We want to build a bag palletizing robot arm for the integrators who put packing lines into polymer and feed plants. They buy on a written specification, so whatever we promise gets measured at handover. The everyday job is filled 25 kg sacks, roughly 550 x 400 mm, sometimes 50 kg. The arm takes them from above off a sloping conveyor, so it has to tilt and turn them, and lays them tight against their neighbours. Some customers will hang their own heavier tools on it, so it must carry 180 kg at an ISO 9409-1-125-6-M10 tool face and reach 2.7 m from the swing axis to the wrist centre. It has to swing 180° both ways, and do half a turn in 2.5 s fully loaded and stretched out.

It gets bolted to a floor pad of 900 x 750 mm, often on a mezzanine, so keep arm and gripper under 1,150 kg. The halls are dusty, 5 to 40 °C. There is 400 V three-phase and air at 5 bar; stay within 5 kW averaged over a cycle. The control cabinet stands apart and isn't yours. If power fails the arm must stay where it is and still know its position on Monday, and someone must be able to free a trapped person by hand. If the control runs away at full speed and load, the three big joints must stop within 20° past their range, and be usable again after small parts are changed. Wrist wiring must be replaceable without stripping the whole arm.

Plan on 300 a year. We're an ordinary mid-size machine builder: machining, welding, grinding, paint and assembly in house, and around us moulders, forges, foundries of every sort, sheet-metal shops, extruders, gear cutters, heat treaters, board makers and the usual drive and pneumatics suppliers.

## Design

**1. What the load does to the arm**

The worst hold is the arm stretched forward. The lower arm leans to 76° and, with the wrist straight out, the tool face is 2.61 m ahead of the shoulder. The payload alone gives 180 × 9.81 × 2.61 = 4,600 N m there. The links bring it to an estimated 8,850 N m.

For the swing, I estimate the stretched inertia at 2,800 kg m². A peak of 7,800 N m gives 2.8 rad/s², and the top speed is 125°/s (2.2 rad/s). Half a turn takes 3.14/2.2 + 2.2/2.8 = 2.2 s.

**2. Six axes, because the sack must tilt**

A four-axis palletizer with levelling rods is lighter, but it holds the tool level and cannot follow a sloping conveyor. I use a serial arm:
- shoulder 325 mm ahead of the swing axis and 650 mm up
- lower arm 1,150 mm
- elbow offset 230 mm
- forearm 1,245 mm
- wrist centre to tool face 225 mm

**3. Half the shoulder's load goes to a gas spring**

The shoulder (J2) reducer may carry 5,400 N m for its full life, so 8,850 is too much. A counterweight giving 4,600 N m on a 0.5 m tail would weigh 940 kg, which breaks the mass limit. A pulling nitrogen cylinder at 150 bar does it instead: 15 N/mm² on 1,473 mm² is 22 kN, rising toward 30 kN as it extends, on a lever of about 165 mm at the forward end. Its dead centre lies 11° behind upright, so it helps both ways. An estimated 4,250 N m is left forward and 4,450 backward.

The cylinder pulls beside the turret. The turret's neck is therefore a closed, cored box.

**4. Drive for each joint**

All joints use bought servo motors with spring-closed brakes and absolute encoders, and two-stage cycloidal reducers whose taper-roller bearings also carry the link.

| Joint | Motor × ratio | Rated, after about 20% losses | Needs |
|---|---|---|---|
| J1 swing | 28 N m × 187 | 4,200 N m | 7,800 peak, for starts |
| J2 shoulder | 48 N m × 234 | 5,400, limited by the reducer | 4,450 held |
| J3 elbow | 28 N m × 184 | 4,100 | 3,690 held, estimated |
| J4 roll | 9.5 N m × 137 | 1,000 | 180 × 9.81 × 0.225 = 400, plus the wrist's own weight |
| J5 bend | 6.4 N m × 200 | 1,000 | 470 held, estimated |
| J6 twist | 6.4 N m × 120 | 618 | turning the load |

Tilt on the main bearings peaks at an estimated 21,000 N m at J1 and 17,000 at J2. They are ordered for 22,000 and 18,000. That margin is thin, and the reducer maker must confirm it.

**5. Wrist motors at the wrist**

Three motors behind the elbow would balance the forearm, but their nested drive tubes would fill the 42 mm bore of the J4 reducer, which I need for cables. So J5's motor lies across the forearm and drives through a toothed belt, and J6's stands on the wrist. Two motors of 6 kg add at most 12 × 9.81 × 2.38 = 280 N m at the shoulder, about 3%.

**6. Cast links**

At 300 a year, patterns and core boxes suit hollow links with bosses, and welding would leave many seams to stress-relieve. Castings ask for 2° of draft (1.1° on some faces), 4 mm of stock on machined faces, and openings through which cores are held and cleared.

- Base: grey iron, foot 800 × 650 mm.
- Turret, lower arm, elbow and wrist: ductile iron, which takes shocks. The lower arm is about 216 × 122 mm at 700 mm from the shoulder, with walls of about 16 mm.
- Forearm: aluminium A356, since its weight counts at J2 and J3. The tube is 142 mm across with a 12 mm wall. The payload at rest gives 1,766 N × 1.09 m / 147,000 mm³ = 13 MPa near its rear end. Starts and stops bring the flange root to an estimated 37 ± 34 MPa, to be fatigue tested. The tube therefore swells in a cone toward its screws.

**7. A runaway must end in a part we can change**

J1 to J3 meet a urethane pad half a degree past their range, then a mild-steel sleeve that folds. At J1, 94 kN over 53 mm takes 5.0 kJ and the brake about 2 kJ, against ½ × 2,800 × 2.18² = 6.6 kJ. That needs the brake closed in time by the cabinet's stop circuit. With the drive cut but no brake, the sleeve must fold by 6.6 kJ / 94 kN = 70 mm, so longer ones, at J2 and J3 too, are to be worked out before release. At a 215 mm radius 94 kN is 20,200 N m, against 21,000 for five times the joint's rated 4,200. But the reducer itself may be rated nearer 3,100, since a peak limit is often 2.5 times the rating, and would then bear only 15,600. So the sleeve's wall waits for the reducer maker's figure and the crush test.

A fixed stop cannot allow a full 360°. The turret's post therefore pushes a slider along a T-slot in the base, 40 mm each way, before a sleeve is met. J4 to J6 are limited by the controller only.

**8. Cables through the axes, parted at the elbow**

The harness rises through a tube of 54 mm bore in J1 and lies loose for 1,130 mm: a loop on the base's floor winds in and out with the swing, and the leads up the axis twist. Wrist leads pass J4 in a 31 mm bore and lie loose for 1,090 mm: 360° over 1.09 m is 330° a metre, on cable ordered for 360. Five sockets and an air union behind the elbow let the wrist and gripper harnesses be changed alone. The gripper's hose and cables run outside, where they can be reached.

A hatch in the base carries the encoder batteries and the brake-release buttons. Two cells feed through diodes, so one holds the turn counts while the other is changed. Releasing a brake needs the cabinet's key, an enable button and that brake's own button. It also needs 24 V from the cabinet, which isn't ours and may be dead in a power cut. Each arm therefore comes with a release pack: two sealed 12 V lead batteries of 2.2 Ah in series, a key switch of their own, since the cabinet's key doesn't guard them, and a plug for the arm's power socket that feeds only the release supply. With the main switch locked off, it takes the place of the cabinet's plug. A shoulder brake draws 24 V / 28 Ω = 0.86 A, so half the charge holds it open for 1.1 / 0.86 = 1.3 h. The pack hangs outside the arm's reach and is recharged every three months.

**9. Suction, because sacks lie tight**

Claws or forks need room beside the sack. A rubber skirt of 350 × 250 mm needs only its top. A 50 kg sack weighs 490 N; over the 0.050 m² opening that is 10 kPa. The ejector reaches 67 kPa at 5 bar, which leaves room for leaks and acceleration. Felt between two grids keeps dust out of it.

**10. Making the rest**

- Gears and cross shaft: 16MnCr5, turned, hobbed, case-hardened and ground.
- Cable tubes: C45, with hardened and ground seal tracks.
- Stops: 42CrMo4. Sleeves: S235.
- Sheet covers, brackets and plates: laser-cut, bent where needed. No tools to pay off at this volume.
- Gripper plates and gear case cover: milled 6061. Skirt: moulded nitrile.
- Bought: motors, reducers, balancer, belt drive, bearings, seals, connectors, clamps and pneumatics.

**11. Order of assembly**

1. Fit cable tube, centre gear and J1 reducer to the turret, then the base. Add slider, sleeves and J1 motor.
2. Ream each stop dog together with its reducer housing and keep them as a pair.
3. Bolt the J2 and J3 reducers to the lower arm, hang it on the turret and fit the motor; its brake holds the arm.
4. Pin the balancer on empty, then charge it.
5. Add elbow and forearm with wrist, and draw the wrist's harness in before the gland plate closes its hand hole. Fit the gripper, lay the arm's harness, then fit connector plate, the gripper's harness and hatch.
6. Leak-test, grease, set the zeros with a pin gauge, and prove the brakes and their release from the pack.

In service, let the balancer down before drawing a pin. Grease goes in at a nipple and old grease leaves at the opposite plug.

**12. Check against the brief**

- 180 kg payload: holding torque met at every joint with the load's centre at the tool face. Real tools have theirs beyond it, and 0.17 m further out J5 holds 470 + 1,766 × 0.17 = 770 N m; a load diagram must be drawn up. The J5 and J6 reducers may be rated nearer 780 and 410 N m; these, the main bearings and the forearm's fatigue strength are to be confirmed.
- 2.7 m reach: met. 325 + 1,150 × sin 76° + √(230² + 1,245²) = 2,707 mm. A forearm of 1,225 mm would end at 2,687 mm, 13 mm short.
- Swing of 180° both ways: met, post and slider nose need 22 + 16 = 38 mm of the 40 mm travel.
- Half a turn in 2.5 s: 2.2 s calculated for a single move, to be tested. Peak torque acts for 1.56 s of it, and 1.56 × (7,800/4,200)² = 5.4 s, so at full load and stretch J1's motor bears one such move every 5.4 s.
- Mass under 1,150 kg: estimated 1,010 kg, to be weighed.
- Pad of 900 × 750 mm: met, 800 × 650 mm. Eight M20 anchors bring the estimated 21,000 N m of tilt into the floor; each mezzanine must be checked for it.
- Tool face: met, six M10 on 125 mm, with an 80 mm pilot and a 10 mm dowel hole.
- 25 and 50 kg sacks: force met with the sack level and at rest; tilt, fast moves and leakage with real sacks to be tested. Laying tight: the skirt stays inside the sack's outline, but the hose loop bows out beyond it, higher up; to be tested.
- 400 V: met, the motors' back EMF stays under 380 V. 5 bar: the ejector's rating, but 7.8 m of 5.5 mm bore lies before it; the pressure drop isn't worked out yet, and may call for a wider hose or an ejector made for 4 bar. 5 kW mean: my figure is the limit itself, so the cycle's energy needs a sum; to be tested.
- Dust and 5 to 40 °C: seals and gaskets fitted, to be tested.
- Holding and position memory: met by design; proved on each arm. J2's brake holds 72 × 234 = 16,800 N m against 8,850 without the balancer, and six encoders take 6 × 0.2 mA × 64 h = 77 mAh over a weekend, from a cell of about 2 Ah.
- Hand release: met from the cabinet's 24 V; in a power cut it hangs on the release pack, which isn't in the model yet; proved on each arm. A released shoulder or elbow can sink, so the arm must be propped first.
- Runaway within 20°: estimated 15°, 10° and 6° with the brakes closed, not shown without them. A crush test must confirm it, and that only sleeves and pads need changing.
- Wrist wiring replaceable alone: met, it unplugs at four sockets behind the elbow, and a plug with the leads beside it takes 27 mm of the 31 mm bore.
- 300 a year: the chosen processes suit it, but our machining hours for 6 × 300 = 1,800 castings are still to be added up.

Weak spots I accept: the outside hose limits useful J4 and J6 travel to about ±200°. With this gripper J5 stops 4° early on the way down. The balancer's side pull shifts the tool by an estimated 3 mm. 
Not accepted, but open: the release pack helps only if it is kept charged and at hand. It needs a charge indicator, and the buyer must say who looks after it.

design.py (build123d, millimetres) builds the pieces and their assembly, and ends with product, the parts list, where each made piece names the folder of its shop programs. Its other words: bodies: what moves as one, the first standing still; joins: how the copies of a body hold; joints: a tree, each at 0 in the pose drawn; stops: copies that meet at the end of a range; loops: pins that close a linkage; couples: gears, screws, belts and cables; followers: pushed along until they touch; order: each copy with the way it comes from, and how far; show: about six seconds of the product at work; stands: false if it is held, hung or bolted down; mounted: what a wall, door or bench holds; pushed: stays until it is moved on; yearly: how many are made in a year; spec: the ratings, loads, sizes and flows of such a product; drives: what moves each axis; tools: tool points with their payload; harnesses: wires and cables with their ends, holds and runs, cut to length; tolerances: datums, sizes and fits that matter, by piece. Part 1 of 5:

FILE: design.py
"""Six-axis bag palletizing robot, 180 kg at 2.7 m, with a suction gripper.

Six sand-cast links are joined by bought cycloidal reducers and driven by bought servo motors.
Each link is drawn in its own frame: x toward the robot's back, y along the pitch axes, z up.
"""

import math
from bisect import bisect
from collections import defaultdict
from functools import cache
from itertools import accumulate, pairwise
from typing import NamedTuple

from build123d import *


# ---------------------------------------------------------------- axes and pose

SHOULDER_X, SHOULDER_Z = -325, 650
ARM_LENGTH, ELBOW_OFFSET, FOREARM_LENGTH, WRIST_LENGTH = 1150, 230, 1245, 225
ARM_LEAN, ELBOW_ANGLE = 22, -36  # back from upright; up from square
WRIST_TILT = -ARM_LEAN - ELBOW_ANGLE  # keeps the flange level
WRIST_BEND = 90 - WRIST_TILT  # down from straight
LIMITS = {"J1": (-180, 180), "J2": (-76, 60), "J3": (-86, 90), "J4": (-360, 360), "J5": (-130, 130), "J6": (-360, 360)}
POSE = {"J2": ARM_LEAN, "J3": ELBOW_ANGLE, "J5": WRIST_BEND}
RANGES = {axis: [limit - POSE.get(axis, 0) for limit in limits] for axis, limits in LIMITS.items()}

FLOOR = Location()
ARM = Pos(SHOULDER_X, 0, SHOULDER_Z) * Rot(0, ARM_LEAN, 0)
ELBOW = ARM * Pos(0, 0, ARM_LENGTH) * Rot(0, ELBOW_ANGLE, 0)
FOREARM = ELBOW * Pos(0, 0, ELBOW_OFFSET)
WRIST = FOREARM * Pos(-FOREARM_LENGTH, 0, 0) * Rot(0, WRIST_TILT, 0)
TOOL = WRIST * Pos(0, 0, -WRIST_LENGTH)
FRAMES = {"base": FLOOR, "turret": FLOOR, "lower arm": ARM, "elbow": ELBOW, "forearm": FOREARM, "wrist": WRIST, "tool": TOOL}

# ---------------------------------------------------------------- fits, threads and kinds of feature

STOCK, DRAFT, FACE_DRAFT = 4, 2, 1.1  # on machined faces of castings; degrees
LEAD_IN, PLAY, TIGHT = 0.8, 0.04, 0.01  # chamfer of a seat; slip fit; bearing journal k5
EDGE_BREAK = 0.3  # on cut edges that a hand meets; where it is not drawn, the programs or the tumbler give it
END_PLAY = 0.3  # between a gear shaft's two ball bearings and their shoulders
SPIGOT = 6  # how deep a reducer's carrier sits in its link
DIAMOND_LAND, DIAMOND_WIDTH = 1 / 8, 2 / 3  # of a diamond pin's head, over its diameter; one of 6 floats by 0.13 each way
CORD, GROOVE_WIDTH, GROOVE_DEPTH = 2, 2.7, 1.6  # O-rings, squeezed by a fifth
SEAL_CONE = (1.8, 5)  # 20 degrees, on which a lip seal rides onto its track: height, length; DIN 3760
WASHER_D, WASHER_THICKNESS = 16, 2  # captive and hardened, under M8 heads that bear on aluminium
PITCH = {3: 0.5, 4: 0.7, 5: 0.8, 6: 1, 8: 1.25, 10: 1.5, 12: 1.75, 16: 2, 20: 2.5}  # ISO 261
CLEARANCE = {3: 3.4, 4: 4.5, 5: 5.5, 6: 6.6, 8: 9, 10: 11, 12: 13.5, 16: 17.5, 20: 22}  # ISO 273
HEAD = {3: 5.5, 4: 7, 5: 8.5, 6: 10, 8: 13, 10: 16, 12: 18, 16: 24}  # ISO 4762
HEX_KEY = {3: 2.5, 4: 3, 5: 4, 6: 5, 8: 6, 10: 8, 12: 10, 16: 14}


def facing(way, x=0, y=0, z=0):
    """The plane through a point that looks along "+x", "-y" and so on."""
    normal = [int(way[0] + "1") * (way[1] == axis) for axis in "xyz"]
    return Plane((x, y, z), x_dir=(0, -1, 0) if way[1] == "x" else (1, 0, 0), z_dir=normal)


def behind(plane, offset=0):
    """The plane so far along a plane's normal, looking back."""
    return Plane(plane.origin + plane.z_dir * offset, x_dir=plane.x_dir, z_dir=-plane.z_dir)


def moved(plane, x=0, y=0, turn=0):
    return Plane(plane.location * Pos(x, y) * Rot(0, 0, turn))


def radial(frame, angle, radius, height):
    """The plane that looks away from a frame's z."""
    return Plane(frame.location * Rot(0, 0, angle) * facing("+x", radius, 0, height).location)


def polar(radius, angle):
    return radius * math.cos(math.radians(angle)), radius * math.sin(math.radians(angle))


def evenly(count):
    return tuple(360 * (k + 0.5) / count for k in range(count))


def grouped(*angles):
    """Four groups of screws, one along each side of a motor's flange."""
    return tuple(90 * k + a for k in range(4) for a in angles)


def corners(width, height):
    return [(sx * width / 2, sy * height / 2) for sx, sy in ((1, 1), (-1, 1), (-1, -1), (1, -1))]


def pair(pitch):
    return [(-pitch / 2, 0), (pitch / 2, 0)]


class Bolts(NamedTuple):
    circle: float
    m: int
    angles: tuple

    @property
    def points(self):
        return [polar(self.circle / 2, a) for a in self.angles]

    @property
    def dowel_at(self):
        return [(-self.circle / 2, 0)]


class Holes(NamedTuple):
    """Holes that enter at a plane, whose normal points out of the metal."""
    plane: Plane
    points: list
    d: float
    depth: float
    pitch: float = 0  # tapped
    drilled: float = 0  # depth of the tap drill
    sink: tuple = ()  # counterbore or spot face above the plane: diameter, height
    reamed: bool = False
    pointed: bool = False  # ends in the drill's cone


class Step(NamedTuple):
    d: float
    depth: float
    fit: bool = False  # H7, with a lead-in


class Seat(NamedTuple):
    """A stepped bore. A step of depth 0 is the machined face round it."""
    plane: Plane
    steps: list
    above: float = 2 * STOCK


class Flat(NamedTuple):
    """A milled rectangular face."""
    plane: Plane
    width: float
    height: float
    above: float = 2 * STOCK
    corner: float = 10


def tapped(plane, points, m, depth, sink=()):
    return Holes(plane, points, m, depth, PITCH[m], depth + 2 * PITCH[m], sink)


def cleared(plane, points, m, depth, sunk=0):
    return Holes(plane, points, CLEARANCE[m], depth, sink=(HEAD[m] + (2 if m > 8 else 1), sunk) if sunk else ())


def reamed(plane, points, d, depth):
    return Holes(plane, points, d, depth, reamed=True)


def zero_hole(plane):
    """Each axis has one in both of its links. A gauge with two pins enters them at the axis's zero, and the encoder's count is set"""
    return reamed(plane, [(0, 0)], 6, 12)


def eye_thread(plane, m):
    """For the eyebolt by which a link is hoisted"""
    return tapped(plane, [(0, 0)], m, 2 * m)


def fixture_holes(plane, points, depth):
    """For the studs that hold a casting on the mill's table"""
    return Holes(plane, points, 8, depth)


# Each reducer has its grease nipple on one side and its outlet plug on the other, so that new grease drives the old through it
PORT_THREAD, PORT_PITCH, GREASE_WAY, GREASE_RING = 8, 1, 6, 8


def port(plane, drilled, sunk=0, at=(0, 0)):
    return Holes(plane, [at], PORT_THREAD, 10, PORT_PITCH, drilled, (16, sunk) if sunk else ())


# ---------------------------------------------------------------- bought drive units


class Ring(NamedTuple):
    """A bearing, lip seal or spacer."""
    name: str
    bore: float
    outside: float
    width: float

    @property
    def race(self):
        return self.bore + 0.32 * (self.outside - self.bore)


BEARING_6004, BEARING_6810, BEARING_6815 = Ring("6004", 20, 42, 12), Ring("6810", 50, 65, 7), Ring("6815", 75, 95, 10)
SEAL_25, SEAL_30, SEAL_35 = Ring("25x35x7", 25, 35, 7), Ring("30x42x7", 30, 42, 7), Ring("35x47x7", 35, 47, 7)  # DIN 3760
SEAL_40, SEAL_50, SEAL_60 = Ring("40x52x7", 40, 52, 7), Ring("50x72x8", 50, 72, 8), Ring("60x80x8", 60, 80, 8)


class Key(NamedTuple):  # DIN 6885 A
    width: float
    height: float
    length: float
    sunk: float


KEY_10, KEY_8, KEY_6, KEY_SHORT = Key(10, 8, 45, 5), Key(8, 7, 32, 4), Key(6, 6, 25, 3.5), Key(6, 6, 14, 3.5)


class Motor(NamedTuple):
    """An AC servo motor: its flange lies on z = 0, the shaft points to +z, the sockets to +x."""
    name: str
    side: float
    length: float
    pilot: float
    bolts: Bolts
    shaft_d: float
    shaft_length: float
    key: Key
    end_thread: int
    seal: Ring  # runs on the pinion's hub
    cap: tuple  # encoder cap: diameter, length
    sockets: tuple  # power and encoder: distance from the flange, size
    torque: float
    brake: float  # holding torque
    kg: float
    top_rpm: int = 4500

    @property
    def amps(self):
        """At the rated torque, in a winding whose back EMF stays under the supply at top speed."""
        return round(self.torque * self.top_rpm * math.pi / 30 / (math.sqrt(3) * TOP_EMF), 1)

    @property
    def flange(self):
        return self.side / 10

    @property
    def key_at(self):
        return self.shaft_length - 8 - self.key.length / 2


SOCKET_HEIGHT, MOTOR_SEAM = 14, 1.5
TOP_EMF = 380  # volts between lines
FLANGE_180 = (114.3, Bolts(200, 12, evenly(4)), 35, 70, KEY_10, 8, SEAL_50, (100, 50))
MOTOR_7500 = Motor("Motor 7.5 kW", 180, 335, *FLANGE_180, ((170, 40), (225, 17)), 48, 72, 35)
MOTOR_4400 = Motor("Motor 4.4 kW", 180, 245, *FLANGE_180, ((125, 23), (170, 17)), 28, 43, 23, 4000)
MOTOR_2000 = Motor("Motor 2 kW", 130, 200, 110, Bolts(145, 8, evenly(4)), 22, 55, KEY_8, 6, SEAL_35, (84, 45), ((95, 17), (130, 12)), 9.5, 19, 11)
MOTOR_1800 = Motor("Motor 1.8 kW", 100, 190, 95, Bolts(115, 6, evenly(4)), 19, 45, KEY_6, 6, SEAL_30, (82, 35), ((55, 17), (90, 12)), 6.4, 8, 6, 6000)


class Stack(NamedTuple):
    """Heights in a reducer, from the carrier's face."""
    face: float  # thickness of the carrier's output flange
    disc: float
    length: float
    flange_from: float
    flange_to: float
    gear: float


LARGE, MEDIUM, SMALL = Stack(40, 18, 108, 55, 90, 16), Stack(24, 12, 68, 32, 56, 12), Stack(20, 10, 56, 26, 46, 8)


class Reducer(NamedTuple):
    """A two-stage cycloidal reducer: the carrier's face lies on z = 0, the crank gears are at the far end."""
    name: str
    flange_d: float
    body_d: float
    carrier_d: float
    stack: Stack
    case_bolts: Bolts
    carrier_bolts: Bolts
    pins: int
    pin_d: float
    throw: float
    module: float
    sun: int
    crank_teeth: int
    bore: float
    kg: float
    moment: float  # N m of tilt that its two preloaded taper-roller main bearings are ordered for
    dowel: int  # a diamond pin in the carrier and one in the pin housing clock the links
    way: float = None  # angle of the grease way through the carrier's flange, between two screws
    hub_room: float = 0  # takes the input gear's hub
    face_ring: float = 0  # bore of the O-ring in the carrier's face, which keeps the grease from the screw holes
    bearing: Ring = None  # hollow types: carries the centre gear
    tube_bolts: Bolts = None  # hollow types: hold the cable tube
    heavy: tuple = ()  # section and width of main bearings of the heavy series

    @property
    def cranks(self):
        return [polar(self.module * (self.sun + self.crank_teeth) / 2, a) for a in (0, 120, 240)]

    @property
    def way_at(self):
        return polar(self.carrier_bolts.circle / 2, self.way)

    @property
    def gear_room(self):
        return round(self.module * (self.sun + 2 * self.crank_teeth + 2)) + 6

    @property
    def race(self):
        """Bore of the pin housing, and section and width of the two main bearings."""
        return self.carrier_d + 10, *(self.heavy or (round(self.carrier_d / 20), round(self.stack.face * 0.4)))

    @property
    def crank_bearing(self):
        return Ring("tapered rollers", round(0.08 * self.carrier_d), round(0.12 * self.carrier_d), self.stack.face / 2)

    @property
    def needle_bearing(self):
        return Ring("needle cup", round(0.14 * self.carrier_d), round(0.18 * self.carrier_d), self.stack.disc)


POST_SHARE = 0.2  # diameter of the carrier's posts, over its own
# The stretched arm with 180 kg tilts J1 by 11,000 N m, and by 21,000 as J2 lifts with its peak torque. The balancer, pulling beside J2's bearings, and the arm
# tilt these by 6,300, and by up to 17,000 as J1 swings with its peak. J4 takes 2,750, and 30% more in a lift. Its crank gears leave a way of 67.5 for the centre gear's bearing.
# Reducers, tooth counts and bolt circles
MAIN_GROUPS = grouped(-28, -12, 12, 28)
R1 = Reducer("J1", 366, 322, 288, LARGE, Bolts(344, 12, evenly(18)), Bolts(232, 16, evenly(12)), 46, 9, 1.8, 1.5, 66, 48, 62, 73,
             moment=22000, dowel=10, way=90, face_ring=68, bearing=BEARING_6815, tube_bolts=Bolts(84, 5, evenly(4)), heavy=(20, 22))
R2 = Reducer("J2", 337, 296, 262, LARGE, Bolts(317, 12, evenly(24)), Bolts(210, 16, MAIN_GROUPS), 52, 8, 1.5, 1.25, 18, 81, 30, 63,
             moment=18000, dowel=10, way=270, hub_room=58, face_ring=68, heavy=(17, 25))
R3 = Reducer("J3", 295, 255, 222, LARGE, Bolts(276, 10, evenly(24)), Bolts(190, 12, MAIN_GROUPS), 46, 8, 1.5, 1.25, 18, 72, 30, 44,
             moment=7000, dowel=8, way=270, hub_room=58, face_ring=68)
R4 = Reducer("J4", 230, 196, 176, MEDIUM, Bolts(213, 8, evenly(12)), Bolts(158, 8, evenly(12)), 40, 6, 1.3, 1.25, 56, 37, 42, 17,
             moment=4000, dowel=6, way=150, face_ring=48, bearing=BEARING_6810, tube_bolts=Bolts(64, 5, evenly(4)))
R5 = Reducer("J5", 189, 160, 138, SMALL, Bolts(175, 8, evenly(12)), Bolts(116, 8, evenly(12)), 40, 5, 1.1, 1, 21, 45, 27, 9.3,
             moment=2500, dowel=6, way=210, face_ring=43)
R6 = Reducer("J6", 159, 135, 116, SMALL, Bolts(147, 6, evenly(12)), Bolts(78, 8, evenly(8)), 40, 4, 0.9, 0.8, 18, 54, 20, 6.3, moment=1600, dowel=5, face_ring=43)

# ---------------------------------------------------------------- gears that the maker cuts


class Gear(NamedTuple):
    module: float
    teeth: int
    start: float
    end: float

    @property
    def radius(self):
        return self.module * self.teeth / 2

    @property
    def tip(self):
        return self.module * (self.teeth + 2)

    @property
    def neck(self):
        """A diameter under the roots, over which the hob runs out."""
        return math.ceil(self.module * (self.teeth - 2.5) - 1)

    @property
    def backlash(self):
        return 0.06 * self.module


class Pinion(NamedTuple):
    """A gear on a motor's shaft, in the motor's frame."""
    name: str
    motor: Motor
    gear: Gear
    hub_end: float
    screw_length: float
    hub_start: float = 7

    @property
    def steps(self):
        return [(self.motor.seal.bore, self.hub_start, self.hub_end), (self.gear.neck, self.hub_end, self.gear.start), (self.gear.tip, self.gear.start, self.gear.end)]

    @property
    def sealed(self):
        """Its hub passes through a lip seal."""
        return self.gear.tip < self.motor.seal.bore

    @property
    def run_out(self):
        """The groove at the bore's floor, in which the keyway's slotting tool ends its stroke: diameter, from, to."""
        m = self.motor
        return m.shaft_d + 2 * (m.key.height - m.key.sunk) + 1.5, m.shaft_length - 5, m.shaft_length


PRESSURE_ANGLE = 20
J1_PINION = Pinion("J1 pinion", MOTOR_4400, Gear(2, 21, 98, 122), 80, 70)
MAIN_INPUT = Pinion("Main input gear", MOTOR_4400, Gear(R2.module, R2.sun, 154, 172), 80, 120)  # J2 and J3
J4_PINION = Pinion("J4 pinion", MOTOR_2000, Gear(1.5, 20, 76, 94), 62, 50)
J6_INPUT = Pinion("J6 input gear", MOTOR_1800, Gear(R6.module, R6.sun, 142, 153), 83, 120)


class CentreGear(NamedTuple):
    """The cluster round a hollow joint's cable tube, in the reducer's frame."""
    reducer: Reducer
    wheel: Gear
    bore: float
    tube_seal: Ring
    tube_wall: float
    tube_end: float
    extension: float = 0  # a plastic tube, pushed in up to the far grommet, guards the leads so far beyond that end

    @property
    def sun(self):
        r = self.reducer
        return Gear(r.module, r.sun, r.stack.length + 1, r.stack.length + r.stack.gear + 3)

    @property
    def bearings_at(self):
        return self.reducer.stack.length - self.reducer.bearing.width, self.wheel.end + 5

    @property
    def steps(self):
        b, sun, wheel, (first, second) = self.reducer.bearing, self.sun, self.wheel, self.bearings_at
        journal, shoulder = b.bore + TIGHT, math.floor(b.race)
        return [(journal, first, first + b.width), (shoulder, first + b.width, sun.start), (sun.tip, sun.start, sun.end), (sun.neck, sun.end, wheel.start),
                (wheel.tip, wheel.start, wheel.end), (shoulder, wheel.end, second), (journal, second, second + b.width)]

    @property
    def tube_bore(self):
        return self.tube_seal.bore - 2 * self.tube_wall

    @property
    def tube_steps(self):
        """The cable tube: collar, flange, pilot in the carrier's bore, shank, and the lip seal's track."""
        r, d, track = self.reducer, self.tube_seal.bore, self.tube_end - TUBE_TRACK
        return [(d + 8, -TUBE_COLLAR, -TUBE_FLANGE), (r.tube_bolts.circle + 16, -TUBE_FLANGE, 0), (r.bore - PLAY / 2, 0, TUBE_PILOT), (d, TUBE_PILOT, track), (d, track, self.tube_end)]


TUBE_FLANGE, TUBE_COLLAR, TUBE_PILOT, TUBE_TRACK, EXTENSION_SUNK = 6, 12, 15, 25, 225
J1_CENTRE = CentreGear(R1, Gear(2, 114, 141, 161), 64, SEAL_60, 3, 199)
J4_CENTRE = CentreGear(R4, Gear(1.5, 100, 129, 145), R4.bore, SEAL_40, 3, 223, 240)

# ---------------------------------------------------------------- J5's toothed belt, measured from the face of the J5 motor
# It runs dry at 14.6 m/s, and pulls with 500 N at the joint's peak torque

BELT_PITCH, BELT_LENGTH, BELT_WIDTH, BELT_BACK, BELT_CORD = 5, 665, 15, 1.9, 0.57  # 5MGT; its back and its cords, over the pulleys' tips
BELT_GROOVE, BELT_GROOVE_DEPTH = 3.2, 2


class Pulley(NamedTuple):
    teeth: int
    bore: float
    key: Key
    start: float
    end: float
    flange: tuple = ()  # diameter, thickness
    hub: tuple = ()  # diameter, from

    @property
    def tip(self):
        return self.teeth * BELT_PITCH / math.pi - 2 * BELT_CORD


CASE_FLOOR, CASE_RIM, COVER_THICKNESS, CASE_MIDDLE, J5_MOTOR_X = 32, 64, 18, 118, 204
BELT_Z = (CASE_FLOOR + CASE_RIM) / 2
MOTOR_PULLEY, SHAFT_PULLEY = Pulley(30, MOTOR_1800.shaft_d, KEY_6, 39, 57, (52, 1.5), (36, 10)), Pulley(70, BEARING_6004.bore, KEY_SHORT, 37, 59)
SET_SCREW, SET_SCREW_LENGTH, SET_SCREW_Z = 5, 8, 24
SET_SCREW_HOLE = Holes(facing("-x", -MOTOR_PULLEY.hub[0] / 2, 0, SET_SCREW_Z), [(0, 0)], SET_SCREW, 9, PITCH[SET_SCREW])
# The roller's hub is turned about its screw with a hex key, through a plug in the cover, until the spans pull with 280 N; the screw then clamps it
ROLLER, ROLLER_THROW, ROLLER_Y, ROLLER_SCREW, ROLLER_GRIP = Ring("eccentric tension roller", 26, 36, 20), 5, 41, 8, 22
ROLLER_SCREW_AT = (CASE_MIDDLE + ROLLER_THROW, ROLLER_Y)
J5_SUN = Gear(R5.module, R5.sun, -61, -51)
GEAR_SPACER = Ring("20x26x5", 20.1, 26, SHAFT_PULLEY.start - CASE_FLOOR)
CROSS_SHOULDER, CROSS_TRACK, CROSS_SEAL_DEPTH = CASE_FLOOR - BEARING_6004.width, -37, 22  # a lip seal keeps the reducer's grease from the belt
CROSS_SHAFT_STEPS = [(J5_SUN.tip, J5_SUN.start, J5_SUN.end), (J5_SUN.neck, J5_SUN.end, CROSS_TRACK), (SEAL_25.bore, CROSS_TRACK, CROSS_SHOULDER),
                     (BEARING_6004.bore + TIGHT, CROSS_SHOULDER, CASE_RIM + BEARING_6004.width)]

# ---------------------------------------------------------------- what each joint asks of its two links


def engaged(m, grip):
    """The stock length of a screw that passes through a grip and holds by 1.2 d or more."""
    return next(n for n in (6, 8, 10, 12, 14, 16, 20, *range(25, 75, 5), 80, 90) if n >= grip + 1.2 * m)


def carrier_seat(r, frame, face_d):
    return Seat(frame.offset(SPIGOT), [Step(face_d, 0), Step(r.carrier_d, SPIGOT, True)])


def carrier_holes(r, frame, grip, sunk):
    return cleared(behind(frame, -grip), r.carrier_bolts.points, r.carrier_bolts.m, grip + SPIGOT + 1, sunk)


def carrier_dowel(r, frame):
    return reamed(frame, r.carrier_bolts.dowel_at, r.dowel, r.dowel + 2)


def case_dowel(r, frame):
    return reamed(behind(frame, r.stack.flange_to), r.case_bolts.dowel_at, r.dowel, r.dowel + 2)


def case_seat(r, frame, face_d, depth, *deeper):
    spigot = Step(r.body_d, r.stack.length - r.stack.flange_to + 1, True)
    return Seat(behind(frame, r.stack.flange_to), [Step(face_d, 0), spigot, Step(r.gear_room + 6 * bool(r.bearing), depth), *deeper])


def hollow_seat(c, frame, face_d):
    """The pin housing's seat, the gear room and the centre gear's bearing seat."""
    r, b = c.reducer, c.reducer.bearing
    floor = c.bearings_at[1] + b.width - r.stack.flange_to
    return case_seat(r, frame, face_d, floor - b.width - 2, Step(b.outside, floor + END_PLAY, True), Step(b.outside - 6, floor + 2))


def tube_seat(c, plane, depth):
    return Seat(plane, [Step(c.tube_seal.outside, c.tube_seal.width + 3, True), Step(c.tube_seal.bore + 4, depth)], 0)


def case_holes(r, frame):
    return tapped(behind(frame, r.stack.flange_to), r.case_bolts.points, r.case_bolts.m, 2 * r.case_bolts.m)


def motor_cuts(motor, plane, depth, face_d=0):
    """Face, pilot, lip seal's seat, way for the pinion, and four threads."""
    steps = [Step(motor.pilot, 5, True), Step(motor.seal.outside, SEAL_DEPTH, True), Step(motor.seal.bore + 6, depth)]
    seat = Seat(plane, [Step(face_d, 0), *steps]) if face_d else Seat(plane, steps, 0)
    return [seat, tapped(plane, motor.bolts.points, motor.bolts.m, 2 * motor.bolts.m)]


SEAL_DEPTH = 20


class Clamp(NamedTuple):
    """A split harness clamp: it stands on z = 0, its screws lie along x and the bundle along y."""
    name: str
    bore: float
    pitch: float
    height: float
    thickness: float
    m: int = 5

    @property
    def grip(self):
        return self.height - 2

    def holes(self, plane):
        return tapped(plane, pair(self.pitch), self.m, 11.5)


BASE_CLAMP, TRUNK_CLAMP, CONDUIT_CLAMP = Clamp("Base clamp", 26, 44, 37, 24), Clamp("Trunk clamp", 26, 44, 47, 24), Clamp("Conduit clamp", 48, 62, 57, 30)
WRIST_CLAMP, LINE_CLAMP, LOOP_CLAMP = Clamp("Wrist lead clamp", 11, 26, 42, 16), Clamp("Line clamp", 12.5, 24, 22, 16), Clamp("Loop clamp", 23.5, 50, 47, 24)
J3_CLAMP, J6_CLAMP = Clamp("J3 lead clamp", 10.5, 24, 22, 16), Clamp("J6 lead clamp", 8.5, 24, 22, 16)


class Bracket(NamedTuple):
    """Sheet with one bend along x: the foot lies on z = 0 toward +y, the leg stands on y = 0."""
    name: str
    width: float
    foot: float
    leg: float
    thickness: float
    foot_holes: list  # x, y; for screws of size m
    leg_holes: list  # x, z; M5
    m: int = 6
    more_threads: tuple = ()  # in the leg
    wing: tuple = ()  # an outline that carries the leg on: x, z

    @property
    def bend_radius(self):
        return 1.5 * self.thickness


BRACKET_CORNER, BRACKET_SHEET = 5, 5  # the clamps' M5 screws hold by one diameter and end flush


class Arc(NamedTuple):
    """A piece of a ring round z, standing on z = 0, with its middle on +x."""
    inner: float
    outer: float
    half: float  # degrees
    height: float
    back: float = 0  # its ends lie so far behind the radii


class Dog(NamedTuple):
    """It lies under screws of a pin housing, and is dowelled to its flange."""
    arc: Arc
    grip: float
    screws: int
    angle: float
    dowels: tuple  # angles from its middle, on both sides


class Sleeve(NamedTuple):
    """A cup of mild steel whose wall folds like a concertina."""
    name: str
    outside: float
    bore: float
    length: float
    floor: float
    tapped: bool = False  # its screw comes from behind


# Stops of J1 to J3. Half a degree past each end of the range a urethane pad touches, and behind it a crush sleeve, which is changed after a crash.
# They are sized for the stretched arm with 180 kg at full speed, and keep each reducer under five times its rated torque:
#   J1, 6.6 kJ: 94 kN, with the slider's friction, over 53 mm, and 2 kJ in the brake; it stands 15 degrees past the range
#   J2, 5.3 kJ and 0.8 of the falling weight: 150 kN over 26 mm, and 2.2 kJ in the brake; 10 degrees
#   J3, 1.7 kJ and 0.3 of the falling weight: 93 kN over 13 mm, and 0.9 kJ in the brake; 6 degrees
# J4 to J6 are limited by the controller
SLEEVES = {"J1": Sleeve("J1 crush sleeve", 29, 24, 88, 8, True), "J2": Sleeve("J2 crush sleeve", 31, 24, 46, 3), "J3": Sleeve("J3 crush sleeve", 20, 14, 28, 3)}
SLEEVE_SCREW, PAD_PROUD, PAD_SUNK = 5, 3, 4
BUFFER_D, BUFFER_HEIGHT, BUFFER_SUNK, BUFFER_GRIP, BUFFER_SCREW = 44, 40, 14, 21, 16
BUFFER_STEPS, BUFFER_SINK = [(BUFFER_D - PLAY, -BUFFER_SUNK, BUFFER_HEIGHT)], HEAD[BUFFER_SCREW] + 1
STOP_RADIUS = {"J1": 215, "J2": 168, "J3": 167}
# The dowels alone bear the blow: two at the struck end of J2's dog shear at 190 kN, and its nine screws add 97 kN of friction
DOGS = {"J2": Dog(Arc(R2.body_d / 2 + 0.5, 183, 67, 47), 30, 9, 232.5, (37.5, 52.5)), "J3": Dog(Arc(R3.body_d / 2 + 0.5, 154, 51, 20), 20, 7, 97.5, (22.5, 37.5))}
# All four dowels of a dog must bear. So it is bolted to its pin housing on the bench, the holes are drilled and reamed through both, and the two are numbered as a pair.
DOG_DOWEL_LENGTH, HARD_DOWEL_OVER = 36, 0.015  # m6
DOG_NOSE = (142, 180, -15, 15)  # at J3; it carries the sleeves, which meet posts sunk in the elbow
STOP_BLOCK, STOP_BLOCK_BOLTS, STOP_BLOCK_GRIP = Arc(150, 190, 39.5, 34, 36), Bolts(340, 12, (-9, 0, 9)), 21  # at J2; the dog meets its sleeves squarely at half stroke
STOP_DOWELS, STOP_DOWEL_LENGTH, STOP_DOWEL_SUNK = STOP_BLOCK_BOLTS._replace(m=20, angles=(-18.5, 18.5)), 55, 30


def buffer_cuts(plane, face_d):
    """A stop post's seat and thread."""
    return [Seat(plane, [Step(face_d, 0), Step(BUFFER_D, BUFFER_SUNK, True)], STOCK), tapped(plane.offset(-BUFFER_SUNK), [(0, 0)], BUFFER_SCREW, 23)]

# ---------------------------------------------------------------- base

FOOT_LENGTH, FOOT_WIDTH, FOOT_HEIGHT, FOOT_CORNER = 800, 650, 50, 60
ANCHORS = corners(700, 430) + corners(580, 550)  # eight M20
J1_FRAME = facing("+z", z=170)
COLLAR_RADIUS = 183
BASE_CONE = [(0, 40), (262, 40), (190, 172), (COLLAR_RADIUS + 1, 180), (COLLAR_RADIUS - 1, 205), (0, 205)]
BASE_ROOM = [(0, -STOCK), (215, -STOCK), (215, 60), (178, 125), (0, 125)]
FRONT_BOX, REAR_BOX, MARK_PAD = (-278, 0, -100, 100), (0, 308, -153, 153), (-270, -222, -40, 40)  # x from, to, y from, to
FRONT_BOX_TOP, REAR_BOX_TOP, MARK_PAD_TOP = 180, 202, 205
# Rooms in the front box, in the rear box and toward it, and under the stop's bed: outline, z from, to
REAR_WALL = 172
SIDE_ROOMS = [((-248, -180, -72, 72), 50, 154), ((REAR_WALL, 278, -128, 128), 40, 152), ((110, 200, -127, 127), 41, 124), ((194, 236, -178, 178), 50, 152)]
FLOOR_D, FLOOR_THICKNESS, FLOOR_BOLTS, FLOOR_SEAT = 470, 2, Bolts(452, 5, evenly(6)), facing("-z", z=9)  # a sheet on which the harness's loop glides
FLOOR_RECESS = Seat(facing("-z"), [Step(FLOOR_D + 4, FLOOR_SEAT.origin.Z)], 0)
RIB_FOOT, RIB_TOP, RIB_ANGLES = (150, 365, -20, 20), (150, 190, -13, 13), (48, 138, 222, 312)
PANEL = facing("+x", 298, 0, 124)  # the connector plate's seat
PANEL_SIZE, PANEL_THICKNESS, WINDOW_SIZE, WINDOW_CORNER = (288, 144), 6, (252, 112), 6
GASKET_THICKNESS, GASKET_SQUEEZED = 1, 0.8  # under the plate and under its hatch
PLATE_AT = PANEL.offset(GASKET_SQUEEZED)
PANEL_HOLES = tapped(PANEL, corners(272, 128) + pair(272), 6, 12)
J1_CARRIER_HOLES = carrier_holes(R1, J1_FRAME, 40, 7)
DRAIN_BOSS, DRAIN_BOSS_Z, J1_OUTLET = (-16, 16, 160, 201), (135, 171), port(radial(J1_FRAME, R1.way, 201, -10), 86)._replace(pointed=True)
# The swing stop lets J1 reach 180 degrees both ways: the turret's post pushes it along a T-slot, up to one of two crush sleeves.
# It is dropped into a sleeve's pocket and slid under the lips
BED, BED_TOP = (170, 258, -208, 208), 208
SLOT_AT = moved(facing("+z", STOP_RADIUS["J1"] - 1, 0, 172), turn=90)  # its floor; x runs along it
SLIDER_TIERS = [((90, 52), 10, 12), ((90, 32), 4, 38), ((32, 32), 3, 73)]  # foot, body and nose: size, corner, top
SLIDER_TRAVEL, SLOT_PLAY, SLEEVE_HEIGHT = 40, 1, 21
(SLIDER_LENGTH, SLIDER_FOOT), SLIDER_BODY = SLIDER_TIERS[0][0], SLIDER_TIERS[1][0][1]
SLOT_END, POCKET_LENGTH, SLOT_DEPTH = SLIDER_LENGTH / 2 + SLIDER_TRAVEL + PAD_PROUD + SLEEVES["J1"].length, SLIDER_LENGTH + 4, BED_TOP - SLOT_AT.origin.Z
SLOT_UNDERCUT = Flat(SLOT_AT, 2 * SLOT_END, SLIDER_FOOT + 2 * SLOT_PLAY, SLIDER_TIERS[0][2] - 0.5)
SLOT_CUTS = [*(Flat(moved(SLOT_AT, x), POCKET_LENGTH, SLOT_UNDERCUT.height, SLOT_DEPTH) for x, _ in pair(2 * SLOT_END - POCKET_LENGTH)),
             Flat(SLOT_AT, 2 * (SLOT_END - POCKET_LENGTH) + 40, SLIDER_BODY + SLOT_PLAY, SLOT_DEPTH)]
ANVILS, ANVIL_GRIP = [behind(radial(SLOT_AT, angle, SLOT_END, SLEEVE_HEIGHT)) for angle in (0, 180)], 26
ANVIL_HOLES = [cleared(behind(anvil, -ANVIL_GRIP), [(0, 0)], SLEEVE_SCREW, ANVIL_GRIP) for anvil in ANVILS]
ANVIL_FLATS = [Flat(moved(SLOT_AT.offset(SLEEVE_HEIGHT - 9), x), 24, 36, SLOT_DEPTH) for x, _ in pair(2 * (SLOT_END + ANVIL_GRIP) + 24)]  # under the heads of the sleeves' screws
# The earth bar and the harness's first clamp face the window, and are wired before the connector plate goes on
EARTH_BAR, EARTH_BAR_SCREWS, EARTH_WAYS, EARTH_PITCH = (72, 12, 9), pair(62), 8, 6.5
EARTH_BAR_SEAT, BASE_CLAMP_AT = facing("+x", REAR_WALL, 55, 138), moved(facing("+x", REAR_WALL, -25, 104), turn=90)
CLAMP_POST, CLAMP_POST_END = (150, REAR_WALL, -43, -7), 70  # hangs from the room's ceiling
ANCHOR_HOLES = Holes(facing("+z", z=FOOT_HEIGHT - 3), ANCHORS, CLEARANCE[20], FOOT_HEIGHT - 3, sink=(44, 5))
LIFTING_THREADS = tapped(ANCHOR_HOLES.plane, corners(300, 570), 20, 34, ANCHOR_HOLES.sink)  # four eyebolts lift the folded robot
BASE_DOWELS = Holes(facing("-z"), corners(160, 580), 16, 25, reamed=True, pointed=True)
BASE_FIXTURE = fixture_holes(facing("-z", z=-STOCK), BASE_DOWELS.points, FOOT_HEIGHT + STOCK)
BASE_CUTS = [
    Flat(facing("-z"), FOOT_LENGTH + 20, FOOT_WIDTH + 20, STOCK),
    Seat(J1_FRAME.offset(SPIGOT), [Step(R1.body_d + 6, 0), Step(R1.carrier_d, SPIGOT, True), Step(130, 52)], 30), J1_CARRIER_HOLES, carrier_dowel(R1, J1_FRAME),
    J1_OUTLET, Holes(J1_FRAME, [R1.way_at], GREASE_WAY, 10), zero_hole(radial(J1_FRAME, 100, COLLAR_RADIUS + 1, 22)), ANCHOR_HOLES, LIFTING_THREADS,
    *SLOT_CUTS, *ANVIL_FLATS, FLOOR_RECESS, tapped(FLOOR_SEAT, FLOOR_BOLTS.points, FLOOR_BOLTS.m, 10),
    tapped(EARTH_BAR_SEAT, EARTH_BAR_SCREWS, 5, 10), BASE_CLAMP.holes(BASE_CLAMP_AT),
    Flat(Plane(PANEL.origin + Vector(0, 0, 8), PANEL.x_dir, PANEL.z_dir), 330, 162, 10), PANEL_HOLES,
]


class Socket(NamedTuple):
    """A heavy-duty bulkhead housing of the B series."""
    name: str
    kind: str
    at: tuple
    pitch: float  # of its screws, lengthwise

    @property
    def screws(self):
        return corners(self.pitch, 32)

    @property
    def cutout(self):
        return self.pitch - 17, 35


SOCKET_WIDTH, SOCKET_FLANGE, SOCKET_FRONT, SOCKET_BACK = 43, 5, 28, 16
LEVER, LEVER_SHEET = [(-14, 14, 6), (15, 26, 4)], 2  # a locking lever at each end, swung open: pivot and grip, from the housing's end
# Connector plate and boards, in the plate's frame (x to the robot's left, y down)
POWER_SOCKET = Socket("Power socket", "16B with two levers, modular: 9 crimp contacts of 40 A and 16 of 10 A, 500 V, leading earth contact", (74, 34), 103)
SIGNAL_SOCKET = Socket("Signal socket", "10B with two levers, 42 crimp contacts, 250 V 10 A", (-84, 34), 83)
SOCKETS = {"power": POWER_SOCKET, "signal": SIGNAL_SOCKET}
AIR_INLET_AT, AIR_INLET_LENGTH, AIR_THREAD, EARTH_STUD_AT = (-10, 47), 16, (14, 1), (-36, 47)
# Both boards hang on a hatch, which comes off with their leads plugged in: the cells are changed without losing the turn counts
HATCH_AT, HATCH_SIZE, HATCH_THICKNESS, HATCH_OPENING, HATCH_SCREWS = (0, -28), (258, 74), 3, (248, 50), corners(170, 61)
BOARD_THICKNESS, STANDOFF_D, STANDOFF_LENGTH = 1.6, 4.2, 14
BOARDS = {"Brake release board": ((51, 0), (140, 46)), "Battery board": ((-72, 0), (98, 46))}  # centre on the hatch, size
BOARD_MARGIN, BOARD_HOLE = 4.5, 3.2
# On the brake release board; they lie under a membrane behind the hatch, safe from damp and from a knock
BUTTONS, ENABLE_BUTTON, BUTTON_HOLE = [(16 * k - 40, -10) for k in range(6)], (-56, -10), 12
CELL_HOLDERS, HOLDER_PEGS, HOLDER_PEG_D = [(15, 9.5), (15, -9.5)], [(-2.75, -6), (-49.25, 6)], 2.6  # AA, from the plus pin
BRAKE_OHMS = (28, 28, 28, 48, 68, 68)

# ---------------------------------------------------------------- turret

BARREL_RADIUS, DECK_Z = 185, 368
BARREL_Z = J1_FRAME.origin.Z + LARGE.flange_to
J1_MOTOR_ANGLE = 20
J1_MOTOR_AT = facing("+z", *polar(J1_PINION.gear.radius + J1_CENTRE.wheel.radius, J1_MOTOR_ANGLE), 430)
MOTOR_SHELF, SHELF_THICKNESS, SHELF_CORNER, SHELF_NECK_D = 186, 30, 22, 130
MOTOR_FACE_D, DECK_FACE_D = 256, 104  # milled round the J1 and J2 motors, and round the cable tube
BARREL_BACK = (70, 200, -44, 130)  # here the barrel's wall runs on up to the shelf
J2_FRAME = facing("+y", SHOULDER_X, -80, SHOULDER_Z)
MAIN_WALL = 45  # between reducer and motor at J2 and J3
J2_MOTOR_AT = behind(J2_FRAME, -MAIN_WALL)
SHOULDER_RADIUS = 182
SHOULDER_DISC = [(0, 10), (SHOULDER_RADIUS, 10), (SHOULDER_RADIUS - 3, -90), (0, -90)]  # radius, height in the reducer's frame
SHOULDER_RECESS = [(0, -50), (138, -50), (150, -105), (0, -105)]
# The neck, section by section: z, x from, to, y from, to
NECK_ROWS = [(318, -146, -30, -104, 90), (345, -200, -52, -140, 98), (378, -256, -72, -156, 90), (440, -356, -94, -164, 52), (500, -404, -100, -164, 8),
             (565, -420, -80, -164, -50), (628, -420, -48, -160, -72), (680, -420, -98, -152, -72), (756, -420, -215, -148, -72)]
# It is a closed box, since the balancer pulls 22 to 30 kN far beside it. The core leaves through its back, and the lower arm's hub turns in a hollow of its far side
NECK_ROOM_ROWS = [(380, -200, -112, -116, 56), (410, -240, -114, -118, 38), (440, -226, -120, -118, 18), (470, -190, -124, -118, -6), (500, -166, -124, -118, -44)]
NECK_CHANNEL = [(-304, 456), (-304, 438), (-236, 398), (-128, 398), (-122, 540), (-90, 622), (-112, 650), (-134, 650), (-140, 596), (-160, 550), (-196, 506), (-244, 474)]  # round the disc: x, z
NECK_CHANNEL_Y = (-138, -98)
NECK_WINDOW, NECK_WINDOW_D = facing("+x", -140, -50, 420), 60
HUB_HOLLOW, HUB_HOLLOW_END, HUB_HOLLOW_AT = 200, 99, J2_FRAME.offset(SPIGOT + 3)  # radius; angle at which its wall ends
STOP_LUG, STOP_LUG_CORNER, STOP_LUG_TOP = (-250, -160, -50, 50), 14, 304
J1_BUFFER_AT = facing("-z", -STOP_RADIUS["J1"], 0, BARREL_Z)
STOP_BLOCK_AT = moved(J2_FRAME.offset(SPIGOT), turn=DOGS["J2"].angle + sum(LIMITS["J2"]) / 2 - 180)
# The riser holds the harness on the J1 axis, as high as the arm allows when it runs back into its stop; the conduit starts from a bracket on its back
RISER_HEIGHT, CONDUIT_HEIGHT, CONDUIT_SCREWS_DOWN = 220, 238, 38  # above the deck; under the conduit's clamp
CONDUIT_CLAMP_ON = moved(Plane.XY, 85, 134, 15)  # on its bracket's leg
CONDUIT_BRACKET = Bracket("Conduit bracket", 64, 50, 110, BRACKET_SHEET, [(x, CONDUIT_SCREWS_DOWN) for x, _ in pair(40)],
                          [tuple(CONDUIT_CLAMP_ON.from_local_coords(p))[:2] for p in pair(CONDUIT_CLAMP.pitch)],
                          wing=((0, 78), (54, 78), (62, 108), (130, 108), (130, 160), (46, 160), (0, 96)))  # between the J1 motor and the balancer
RISER_BRACKET = Bracket("Riser bracket", 64, 66, RISER_HEIGHT + 14, 8, [(-18, 50), (18, 50)], [(x, RISER_HEIGHT) for x, _ in pair(TRUNK_CLAMP.pitch)], 8,
                        (tapped(Plane.XZ, [(x, CONDUIT_HEIGHT - y) for x, y in CONDUIT_BRACKET.foot_holes], CONDUIT_BRACKET.m, 8),))
RISER_BRACKET_AT = facing("+z", 0, TRUNK_CLAMP.height / 2, DECK_Z)
CONDUIT_BRACKET_AT = facing("+y", 0, TRUNK_CLAMP.height / 2 + RISER_BRACKET.thickness, DECK_Z + CONDUIT_HEIGHT)
LEAD_GUARD_CLAMP = (-20, 65)
LEAD_GUARD = Bracket("J2 lead guard", 132, 50, 99, BRACKET_SHEET, [(-54, 36), (54, 36)], [(LEAD_GUARD_CLAMP[0], LEAD_GUARD_CLAMP[1] + z) for z, _ in pair(LOOP_CLAMP.pitch)])
LEAD_GUARD_AT = moved(facing("-y", -196, -160, 483), turn=180)
LEAD_GUARD_SEAT = Flat(moved(LEAD_GUARD_AT, 0, 27), LEAD_GUARD.width + 10, 56, 10)  # as cast
J1_INLET = port(radial(J1_FRAME, -20, BARREL_RADIUS - 1, 127), 58)
# J1 stands upright, so it has a second outlet in the deck, above the wheel and beyond the mesh. That one is opened first, until grease comes without air
J1_VENT = port(facing("+z", z=DECK_Z), 36, 4, polar(120, 108))
J2_OUTLET = port(J2_MOTOR_AT, MAIN_WALL + 1, at=polar(R2.carrier_bolts.circle / 2, -R2.way))
# A nitrogen spring on the far side pulls a crank of the lower arm toward a horn of the turret, with 22 to 30 kN. Its dead centre lies 11 degrees behind upright,
# so that it bears the arm both forward and backward
HORN_X, HORN_Z, BALANCER_Y = 183, 372, BARREL_RADIUS
CRANK_X, CRANK_Z = polar(170, -18)
HORN_AT, CRANK_AT = facing("+y", HORN_X, BALANCER_Y, HORN_Z), facing("+y", CRANK_X, BALANCER_Y, CRANK_Z)
PIN_BOSS_D, PIN_FACE_D, HORN_NECK, HORN_ROOT, HORN_ROOT_D = 72, 110, 42, facing("+y", 120, 60, 340), 100
BALANCER_EYE, EYE_PLAY = Ring("needle roller bearing", 35, 70, 30), 0.5
PIN_SUNK, PIN_HEAD, PIN_SCREW, PIN_SCREW_LENGTH = 40, (50, 9), 12, 100
PIN_STEPS = [(BALANCER_EYE.bore - PLAY, -PIN_SUNK, BALANCER_EYE.width + 2 * EYE_PLAY),
             (PIN_HEAD[0], BALANCER_EYE.width + 2 * EYE_PLAY, BALANCER_EYE.width + 2 * EYE_PLAY + PIN_HEAD[1])]
CYLINDER, CYLINDER_BORE = (100, 42, 364), (50, 55, 328)  # diameter, from, to; measured from its eye
ROD, PISTON = (25, 30, 324), (50, 324, 349)  # the same from the rod's
CHARGING_VALVE, CHARGING_VALVE_AT = (14, 12), facing("+x", CYLINDER[0] / 2, 0, 300)  # across its cap, height


def pin_cuts(plane):
    """A balancer pin's seat and thread."""
    return [Seat(plane, [Step(PIN_FACE_D, 0), Step(BALANCER_EYE.bore, PIN_SUNK, True)], STOCK), tapped(plane.offset(-PIN_SUNK), [(0, 0)], PIN_SCREW, 24)]


HORN_CUTS = pin_cuts(HORN_AT)
J2_CARRIER_HOLES = carrier_holes(R2, J2_FRAME, 28, 18)
BARREL_FIXTURE = fixture_holes(facing("-z", z=BARREL_Z - STOCK), [polar(170, a) for a in (40, 80, 240, 280)], 116)
NECK_FIXTURE = [fixture_holes(facing("-y", y=-165), points, depth) for points, depth in (([(-78, 628), (-120, 666)], 96), ([(-150, 415), (-205, 415)], 226))]
NECK_SPOT_D, NECK_SPOT_DRAFT = 20, 10  # flats cast into the neck's slanting far side, on which the drill starts and the studs' nuts bear
TURRET_CUTS = [
    hollow_seat(J1_CENTRE, J1_FRAME, 2 * BARREL_RADIUS + 20), case_holes(R1, J1_FRAME), case_dowel(R1, J1_FRAME),
    *buffer_cuts(J1_BUFFER_AT, 130), *motor_cuts(MOTOR_4400, J1_MOTOR_AT, 133, MOTOR_FACE_D),
    Flat(facing("+z", -4, 56, DECK_Z), 74, 84, STOCK), Seat(facing("+z", z=DECK_Z), [Step(DECK_FACE_D, 0)], 66), tube_seat(J1_CENTRE, facing("+z", z=DECK_Z), 24), J1_INLET, J1_VENT,
    tapped(RISER_BRACKET_AT, RISER_BRACKET.foot_holes, RISER_BRACKET.m, 15),
    carrier_seat(R2, J2_FRAME, 2 * STOP_BLOCK.outer + 4), carrier_dowel(R2, J2_FRAME),
    tapped(STOP_BLOCK_AT, STOP_BLOCK_BOLTS.points, STOP_BLOCK_BOLTS.m, 24), reamed(STOP_BLOCK_AT, STOP_DOWELS.points, STOP_DOWELS.m, STOP_DOWEL_SUNK),
    *motor_cuts(MOTOR_7500, J2_MOTOR_AT, MAIN_WALL + 1, MOTOR_FACE_D), J2_CARRIER_HOLES, J2_OUTLET, tapped(LEAD_GUARD_AT, LEAD_GUARD.foot_holes, LEAD_GUARD.m, 12),
    zero_hole(radial(J1_FRAME, 100, BARREL_RADIUS, 130)), zero_hole(radial(J2_FRAME, 180, SHOULDER_RADIUS, -12)), eye_thread(radial(J2_FRAME, 290, SHOULDER_RADIUS, -20), 16),
]

# ---------------------------------------------------------------- lower arm

J3_FRAME = facing("+y", y=-15)  # in the elbow
J2_CASE_FRAME, J3_CASE_FRAME = facing("+y", y=J2_FRAME.origin.Y), facing("+y", 0, J3_FRAME.origin.Y, ARM_LENGTH)
ALONG_ARM = Plane((0, 0, 0), x_dir=(0, 0, 1), z_dir=(-1, 0, 0))
# Sections: distance from the shoulder, y from, to, half width, fullness
ARM_ROWS = [(-70, 34, 96, 96, 4), (40, 19, 126, 138, 6), (160, 17, 140, 125, 8), (300, 22, 151, 115, 8), (450, 36, 163, 110, 8),
            (700, 62, 184, 108, 8), (950, 81, 198, 109, 8), (1100, 83, 194, 114, 6), (1210, 98, 160, 86, 4)]
ARM_ROOM_ROWS = [(-50, 76, 90, 60, 3), (40, 76, 110, 104, 4), (140, 74, 122, 106, 5), (230, 42, 130, 103, 6), (300, 38, 135, 99, 6), (450, 52, 147, 95, 6),
                 (700, 78, 168, 93, 6), (930, 98, 181, 93, 6), (1025, 139, 181, 92, 5), (1100, 141, 177, 88, 4), (1190, 141, 156, 55, 3)]
ROOT_HUB = [(0, 85), (174, 85), (174, 136), (124, 195), (0, 195)]  # radius, height in the reducer's frame
TOP_HUB = [(0, 85), (151, 85), (151, 132), (106, 195), (0, 195)]

ARM_WINDOWS = [facing("+y", 0, 158, 330), facing("+y", 0, 186, 680)]  # core holes under round covers
WINDOW_D, WINDOW_BOSS_D, ARM_COVER_D, ARM_COVER_THICKNESS, ARM_COVER_BOLTS = 84, 136, 126, 3, Bolts(108, 6, evenly(4))
ARM_PAD, ARM_PAD_SIZE = facing("+y", 0, 198, 890), (176, 72, 10)  # across the far side, for the conduit's clamp
ARM_CLAMP_AT = moved(ARM_PAD, 46, turn=-38)
ARM_INLETS = [port(facing("+y", *at), 58, 18) for at in ((-109, 107, 8), (36, 172, ARM_LENGTH + 75))]
CRANK_FROM, CRANK_RAMP = 70, (-95, 105)  # the balancer's crank: y of its near face; x and y where its rib runs out
ARM_FIXTURE = [fixture_holes(facing(way, 0, y, z), pair(120), 70) for way, y, z in (("-y", 15, 190), ("+y", 145, 190), ("-y", 80, 975), ("+y", 200, 975))]
ARM_CUTS = [
    case_seat(R2, J2_CASE_FRAME, 374, 48), case_holes(R2, J2_CASE_FRAME), case_seat(R3, J3_CASE_FRAME, 312, 48), case_holes(R3, J3_CASE_FRAME),
    *(Seat(at, [Step(WINDOW_BOSS_D + 10, 0)], STOCK) for at in ARM_WINDOWS), *(tapped(at, ARM_COVER_BOLTS.points, 6, 11) for at in ARM_WINDOWS),
    Flat(ARM_PAD, ARM_PAD_SIZE[0] + 24, ARM_PAD_SIZE[1] + 24, STOCK), CONDUIT_CLAMP.holes(ARM_CLAMP_AT), *ARM_INLETS, *pin_cuts(CRANK_AT),
    case_dowel(R2, J2_CASE_FRAME), case_dowel(R3, J3_CASE_FRAME),
    zero_hole(radial(J2_CASE_FRAME, 180, ROOT_HUB[1][0], 120)), zero_hole(radial(J3_CASE_FRAME, 300, 151, 118)), eye_thread(radial(J3_CASE_FRAME, 270, 151, 120), 12),
]

# ---------------------------------------------------------------- elbow housing

J4_X = -262
J4_FRAME, J4_CASE_FRAME = facing("+x", J4_X), facing("+x", J4_X, 0, ELBOW_OFFSET)
J3_MOTOR_AT = behind(J3_FRAME, -MAIN_WALL)
ELBOW_BACK = facing("+x", -40, 0, ELBOW_OFFSET)
J4_MOTOR_AT = moved(ELBOW_BACK, J4_PINION.gear.radius + J4_CENTRE.wheel.radius)
ELBOW_BARREL = [(0, 51), (119, 51), (122, 140), (97, 175), (0, 175)]  # radius, height in the reducer's frame
ELBOW_WEB = [(0, 0, 137), (-70, 147, 30), (-166, 142, 34), (-163, 82, 32)]  # circles: x, z, radius
ELBOW_TAIL = [(60, 0, 80), (174, 47, 35)]
WEB_NEAR, WEB_FAR = 64, 3
WEB_POCKET, WEB_POCKET_DEPTH = [(-176, 108), (-132, 22), (-92, 108)], 22
MOTOR_BOSS_ROOT, MOTOR_BOSS_END, MOTOR_BOSS_REACH, CABLE_BOSS_REACH = (-195, -32, 158, 302), (-92, -36, 163, 297), 158, 62
# The forearm's load passes from the motor boss into the web, which flares toward it on both sides. The boss's milled face runs out into the web in a cove
FLARE_FOOT, FLARE_HEAD, FLARE_REACH, FLARE_FRONT, FLARE_COVE = 137, 160, 30, -122, 20
FLARE_SECTION = [(-6, 105), (0, 124), (0, FLARE_FOOT), (FLARE_REACH, FLARE_HEAD), (39, 162), (39, 172), (-6, 172)]  # off the web's face, z
BACK_FACE, BACK_COVE, BACK_COVE_HEIGHT = Flat(moved(ELBOW_BACK, 48, -3), 240, 140, 16), 10, 33
BACK_COVE_AT = moved(BACK_FACE.plane, 0, BACK_FACE.height / 2)
# A cored pocket in the gear room's floor thins the iron where boss and web meet
J4_SEAT = hollow_seat(J4_CENTRE, J4_CASE_FRAME, 250)
ELBOW_POCKET, ELBOW_POCKET_DEPTH = [(50, -46, 14), (-10, -64, 14)], 12  # circles: x, y, radius
J3_BUFFER_RADIUS, J3_BUFFER_LEAD = 180, 22.7  # degrees ahead of the dog's nose at each end of the range
J3_BUFFERS_AT = [moved(facing("+y"), *polar(J3_BUFFER_RADIUS, DOGS["J3"].angle - limit + side * J3_BUFFER_LEAD)) for limit, side in zip(LIMITS["J3"], (1, -1))]
J3_CARRIER_HOLES = carrier_holes(R3, J3_FRAME, 30, 16)
LINE_PAD = moved(facing("+z", -150, 0, 354), turn=90)
LINE_CLAMP_AT = moved(LINE_PAD, turn=-55)


class Coupling(NamedTuple):
    """A screw-in socket or air union, at which the wrist's and the gripper's harnesses part from the arm's."""
    size: int
    thread: tuple  # diameter, pitch
    at: tuple
    rearward: bool = False


# On the shelf behind the elbow
M17_SOCKET, M12_SOCKET, COUPLING_FRONT, COUPLING_BACK = (17, (20, 1.5)), (12, (16, 1.5)), 14, 12
COUPLINGS = {"J5 motor": Coupling(*M17_SOCKET, (30, 28), True), "J6 motor": Coupling(*M17_SOCKET, (0, 28), True), "air": Coupling(8, AIR_THREAD, (-30, 28)),
             "J5 encoder": Coupling(*M12_SOCKET, (30, 55), True), "J6 encoder": Coupling(*M12_SOCKET, (0, 55), True), "tool": Coupling(*M12_SOCKET, (-30, 55))}
SOCKET_BRACKET = Bracket("Elbow socket bracket", 92, 42, 72, BRACKET_SHEET, [(-30, 32), (30, 32)], [], 5,
                         tuple(Holes(Plane.XZ, [c.at], c.thread[0], BRACKET_SHEET, c.thread[1], BRACKET_SHEET) for c in COUPLINGS.values()))
SHELF_Y, SHELF_WRIST_CLAMP, SHELF_SOCKETS, SHELF_CONDUIT_CLAMP = 70, (70, 270), (-2, 115), (-72, 245)  # the shelf's middle; what stands on it: across, back
SHELF = Bracket("Harness shelf", 184, 44, 285, BRACKET_SHEET, [(80, 30), (54, 30), (28, 30)],
                [(SHELF_WRIST_CLAMP[0] + x, SHELF_WRIST_CLAMP[1]) for x, _ in pair(WRIST_CLAMP.pitch)]
                + [(SHELF_SOCKETS[0] + x, SHELF_SOCKETS[1] + z) for x, z in SOCKET_BRACKET.foot_holes]
                + [(SHELF_CONDUIT_CLAMP[0], SHELF_CONDUIT_CLAMP[1] + z) for z, _ in pair(CONDUIT_CLAMP.pitch)])
SHELF_AT = moved(ELBOW_BACK, -SHELF_Y, WRIST_CLAMP.height / 2)
TAIL_CLAMP = (40, 134)
TAIL_BRACKET = Bracket("J3 lead bracket", 100, 62, 156, BRACKET_SHEET, [(-38, 32), (-38, 50)], [(TAIL_CLAMP[0], TAIL_CLAMP[1] + z) for z, _ in pair(J3_CLAMP.pitch)])
TAIL_BRACKET_AT = moved(facing("-y", 190, -WEB_NEAR, 58), turn=90)
J3_OUTLET = port(J3_MOTOR_AT, MAIN_WALL + 1, at=polar(R3.carrier_bolts.circle / 2, -R3.way))
J4_INLET = port(ELBOW_BACK.offset(-1), 74, 2, (0, -54))
ELBOW_FIXTURE = fixture_holes(behind(J4_CASE_FRAME, 50), [polar(107, a) for a in (60, 150, 210)], 120)
ELBOW_CUTS = [
    carrier_seat(R3, J3_FRAME, R3.body_d + 5)._replace(above=13), carrier_dowel(R3, J3_FRAME), *(cut for at in J3_BUFFERS_AT for cut in buffer_cuts(at, 50)),
    *motor_cuts(MOTOR_4400, J3_MOTOR_AT, MAIN_WALL + 1, 240), J3_CARRIER_HOLES, J3_OUTLET, tapped(TAIL_BRACKET_AT, TAIL_BRACKET.foot_holes, TAIL_BRACKET.m, 12),
    J4_SEAT, case_holes(R4, J4_CASE_FRAME), case_dowel(R4, J4_CASE_FRAME),
    BACK_FACE, *motor_cuts(MOTOR_2000, J4_MOTOR_AT, 103), tube_seat(J4_CENTRE, ELBOW_BACK, 66),
    tapped(SHELF_AT, SHELF.foot_holes, 6, 12), J4_INLET,
    Flat(LINE_PAD, 64, 64, STOCK), LINE_CLAMP.holes(LINE_CLAMP_AT),
]
ELBOW_SIDE_HOLES = [zero_hole(radial(J3_FRAME, 300, 137, -15)), zero_hole(radial(J4_CASE_FRAME, 180, 121, 90)), eye_thread(facing("+z", -66, -25, 302), 12)]

# ---------------------------------------------------------------- forearm

CHEEK_Y = 130
CHEEK = facing("+y", -FOREARM_LENGTH, CHEEK_Y)  # frame of the J5 gear case
J5_FRAME = behind(CHEEK, SPIGOT)
J5_MOTOR_AT = moved(behind(CHEEK), J5_MOTOR_X)
# A steel ring on the J4 carrier takes the forearm's screws on a wider circle, where a driver passes the tube
ROLL_RING, ROLL_PILOT, ROLL_BOLTS, ROLL_GRIP = Ring("J4 output ring", 100, 194, 20), 130, Bolts(176, 8, evenly(24)), 16
ROLL_FACE = J4_FRAME.offset(-ROLL_RING.width)
ROLL_RING_STEPS = [(ROLL_PILOT - PLAY, 1 - SPIGOT - ROLL_RING.width, -ROLL_RING.width), (ROLL_RING.outside, -ROLL_RING.width, SPIGOT)]
# The tube swells toward its flange in a cone, which carries the wall's pull out to the screws
FOREARM_FLANGE = [(0, 5), (97, 5), (97, -18), (77, -20), (66, -55), (0, -55)]  # radius, height over the ring's face
# Sections: x, y from, to, half height, fullness
FOREARM_ROWS = [(-1050, -70, 186, 76, 3.5), (-970, -70, 186, 73, 3.5), (-900, -70, 160, 71, 2.8), (-820, -70, 108, 70, 2.2),
                (-720, -70, 73, 70, 2), (-520, -71, 71, 71, 2), (-380, -71, 71, 71, 2), (-280, -69, 69, 69, 2)]
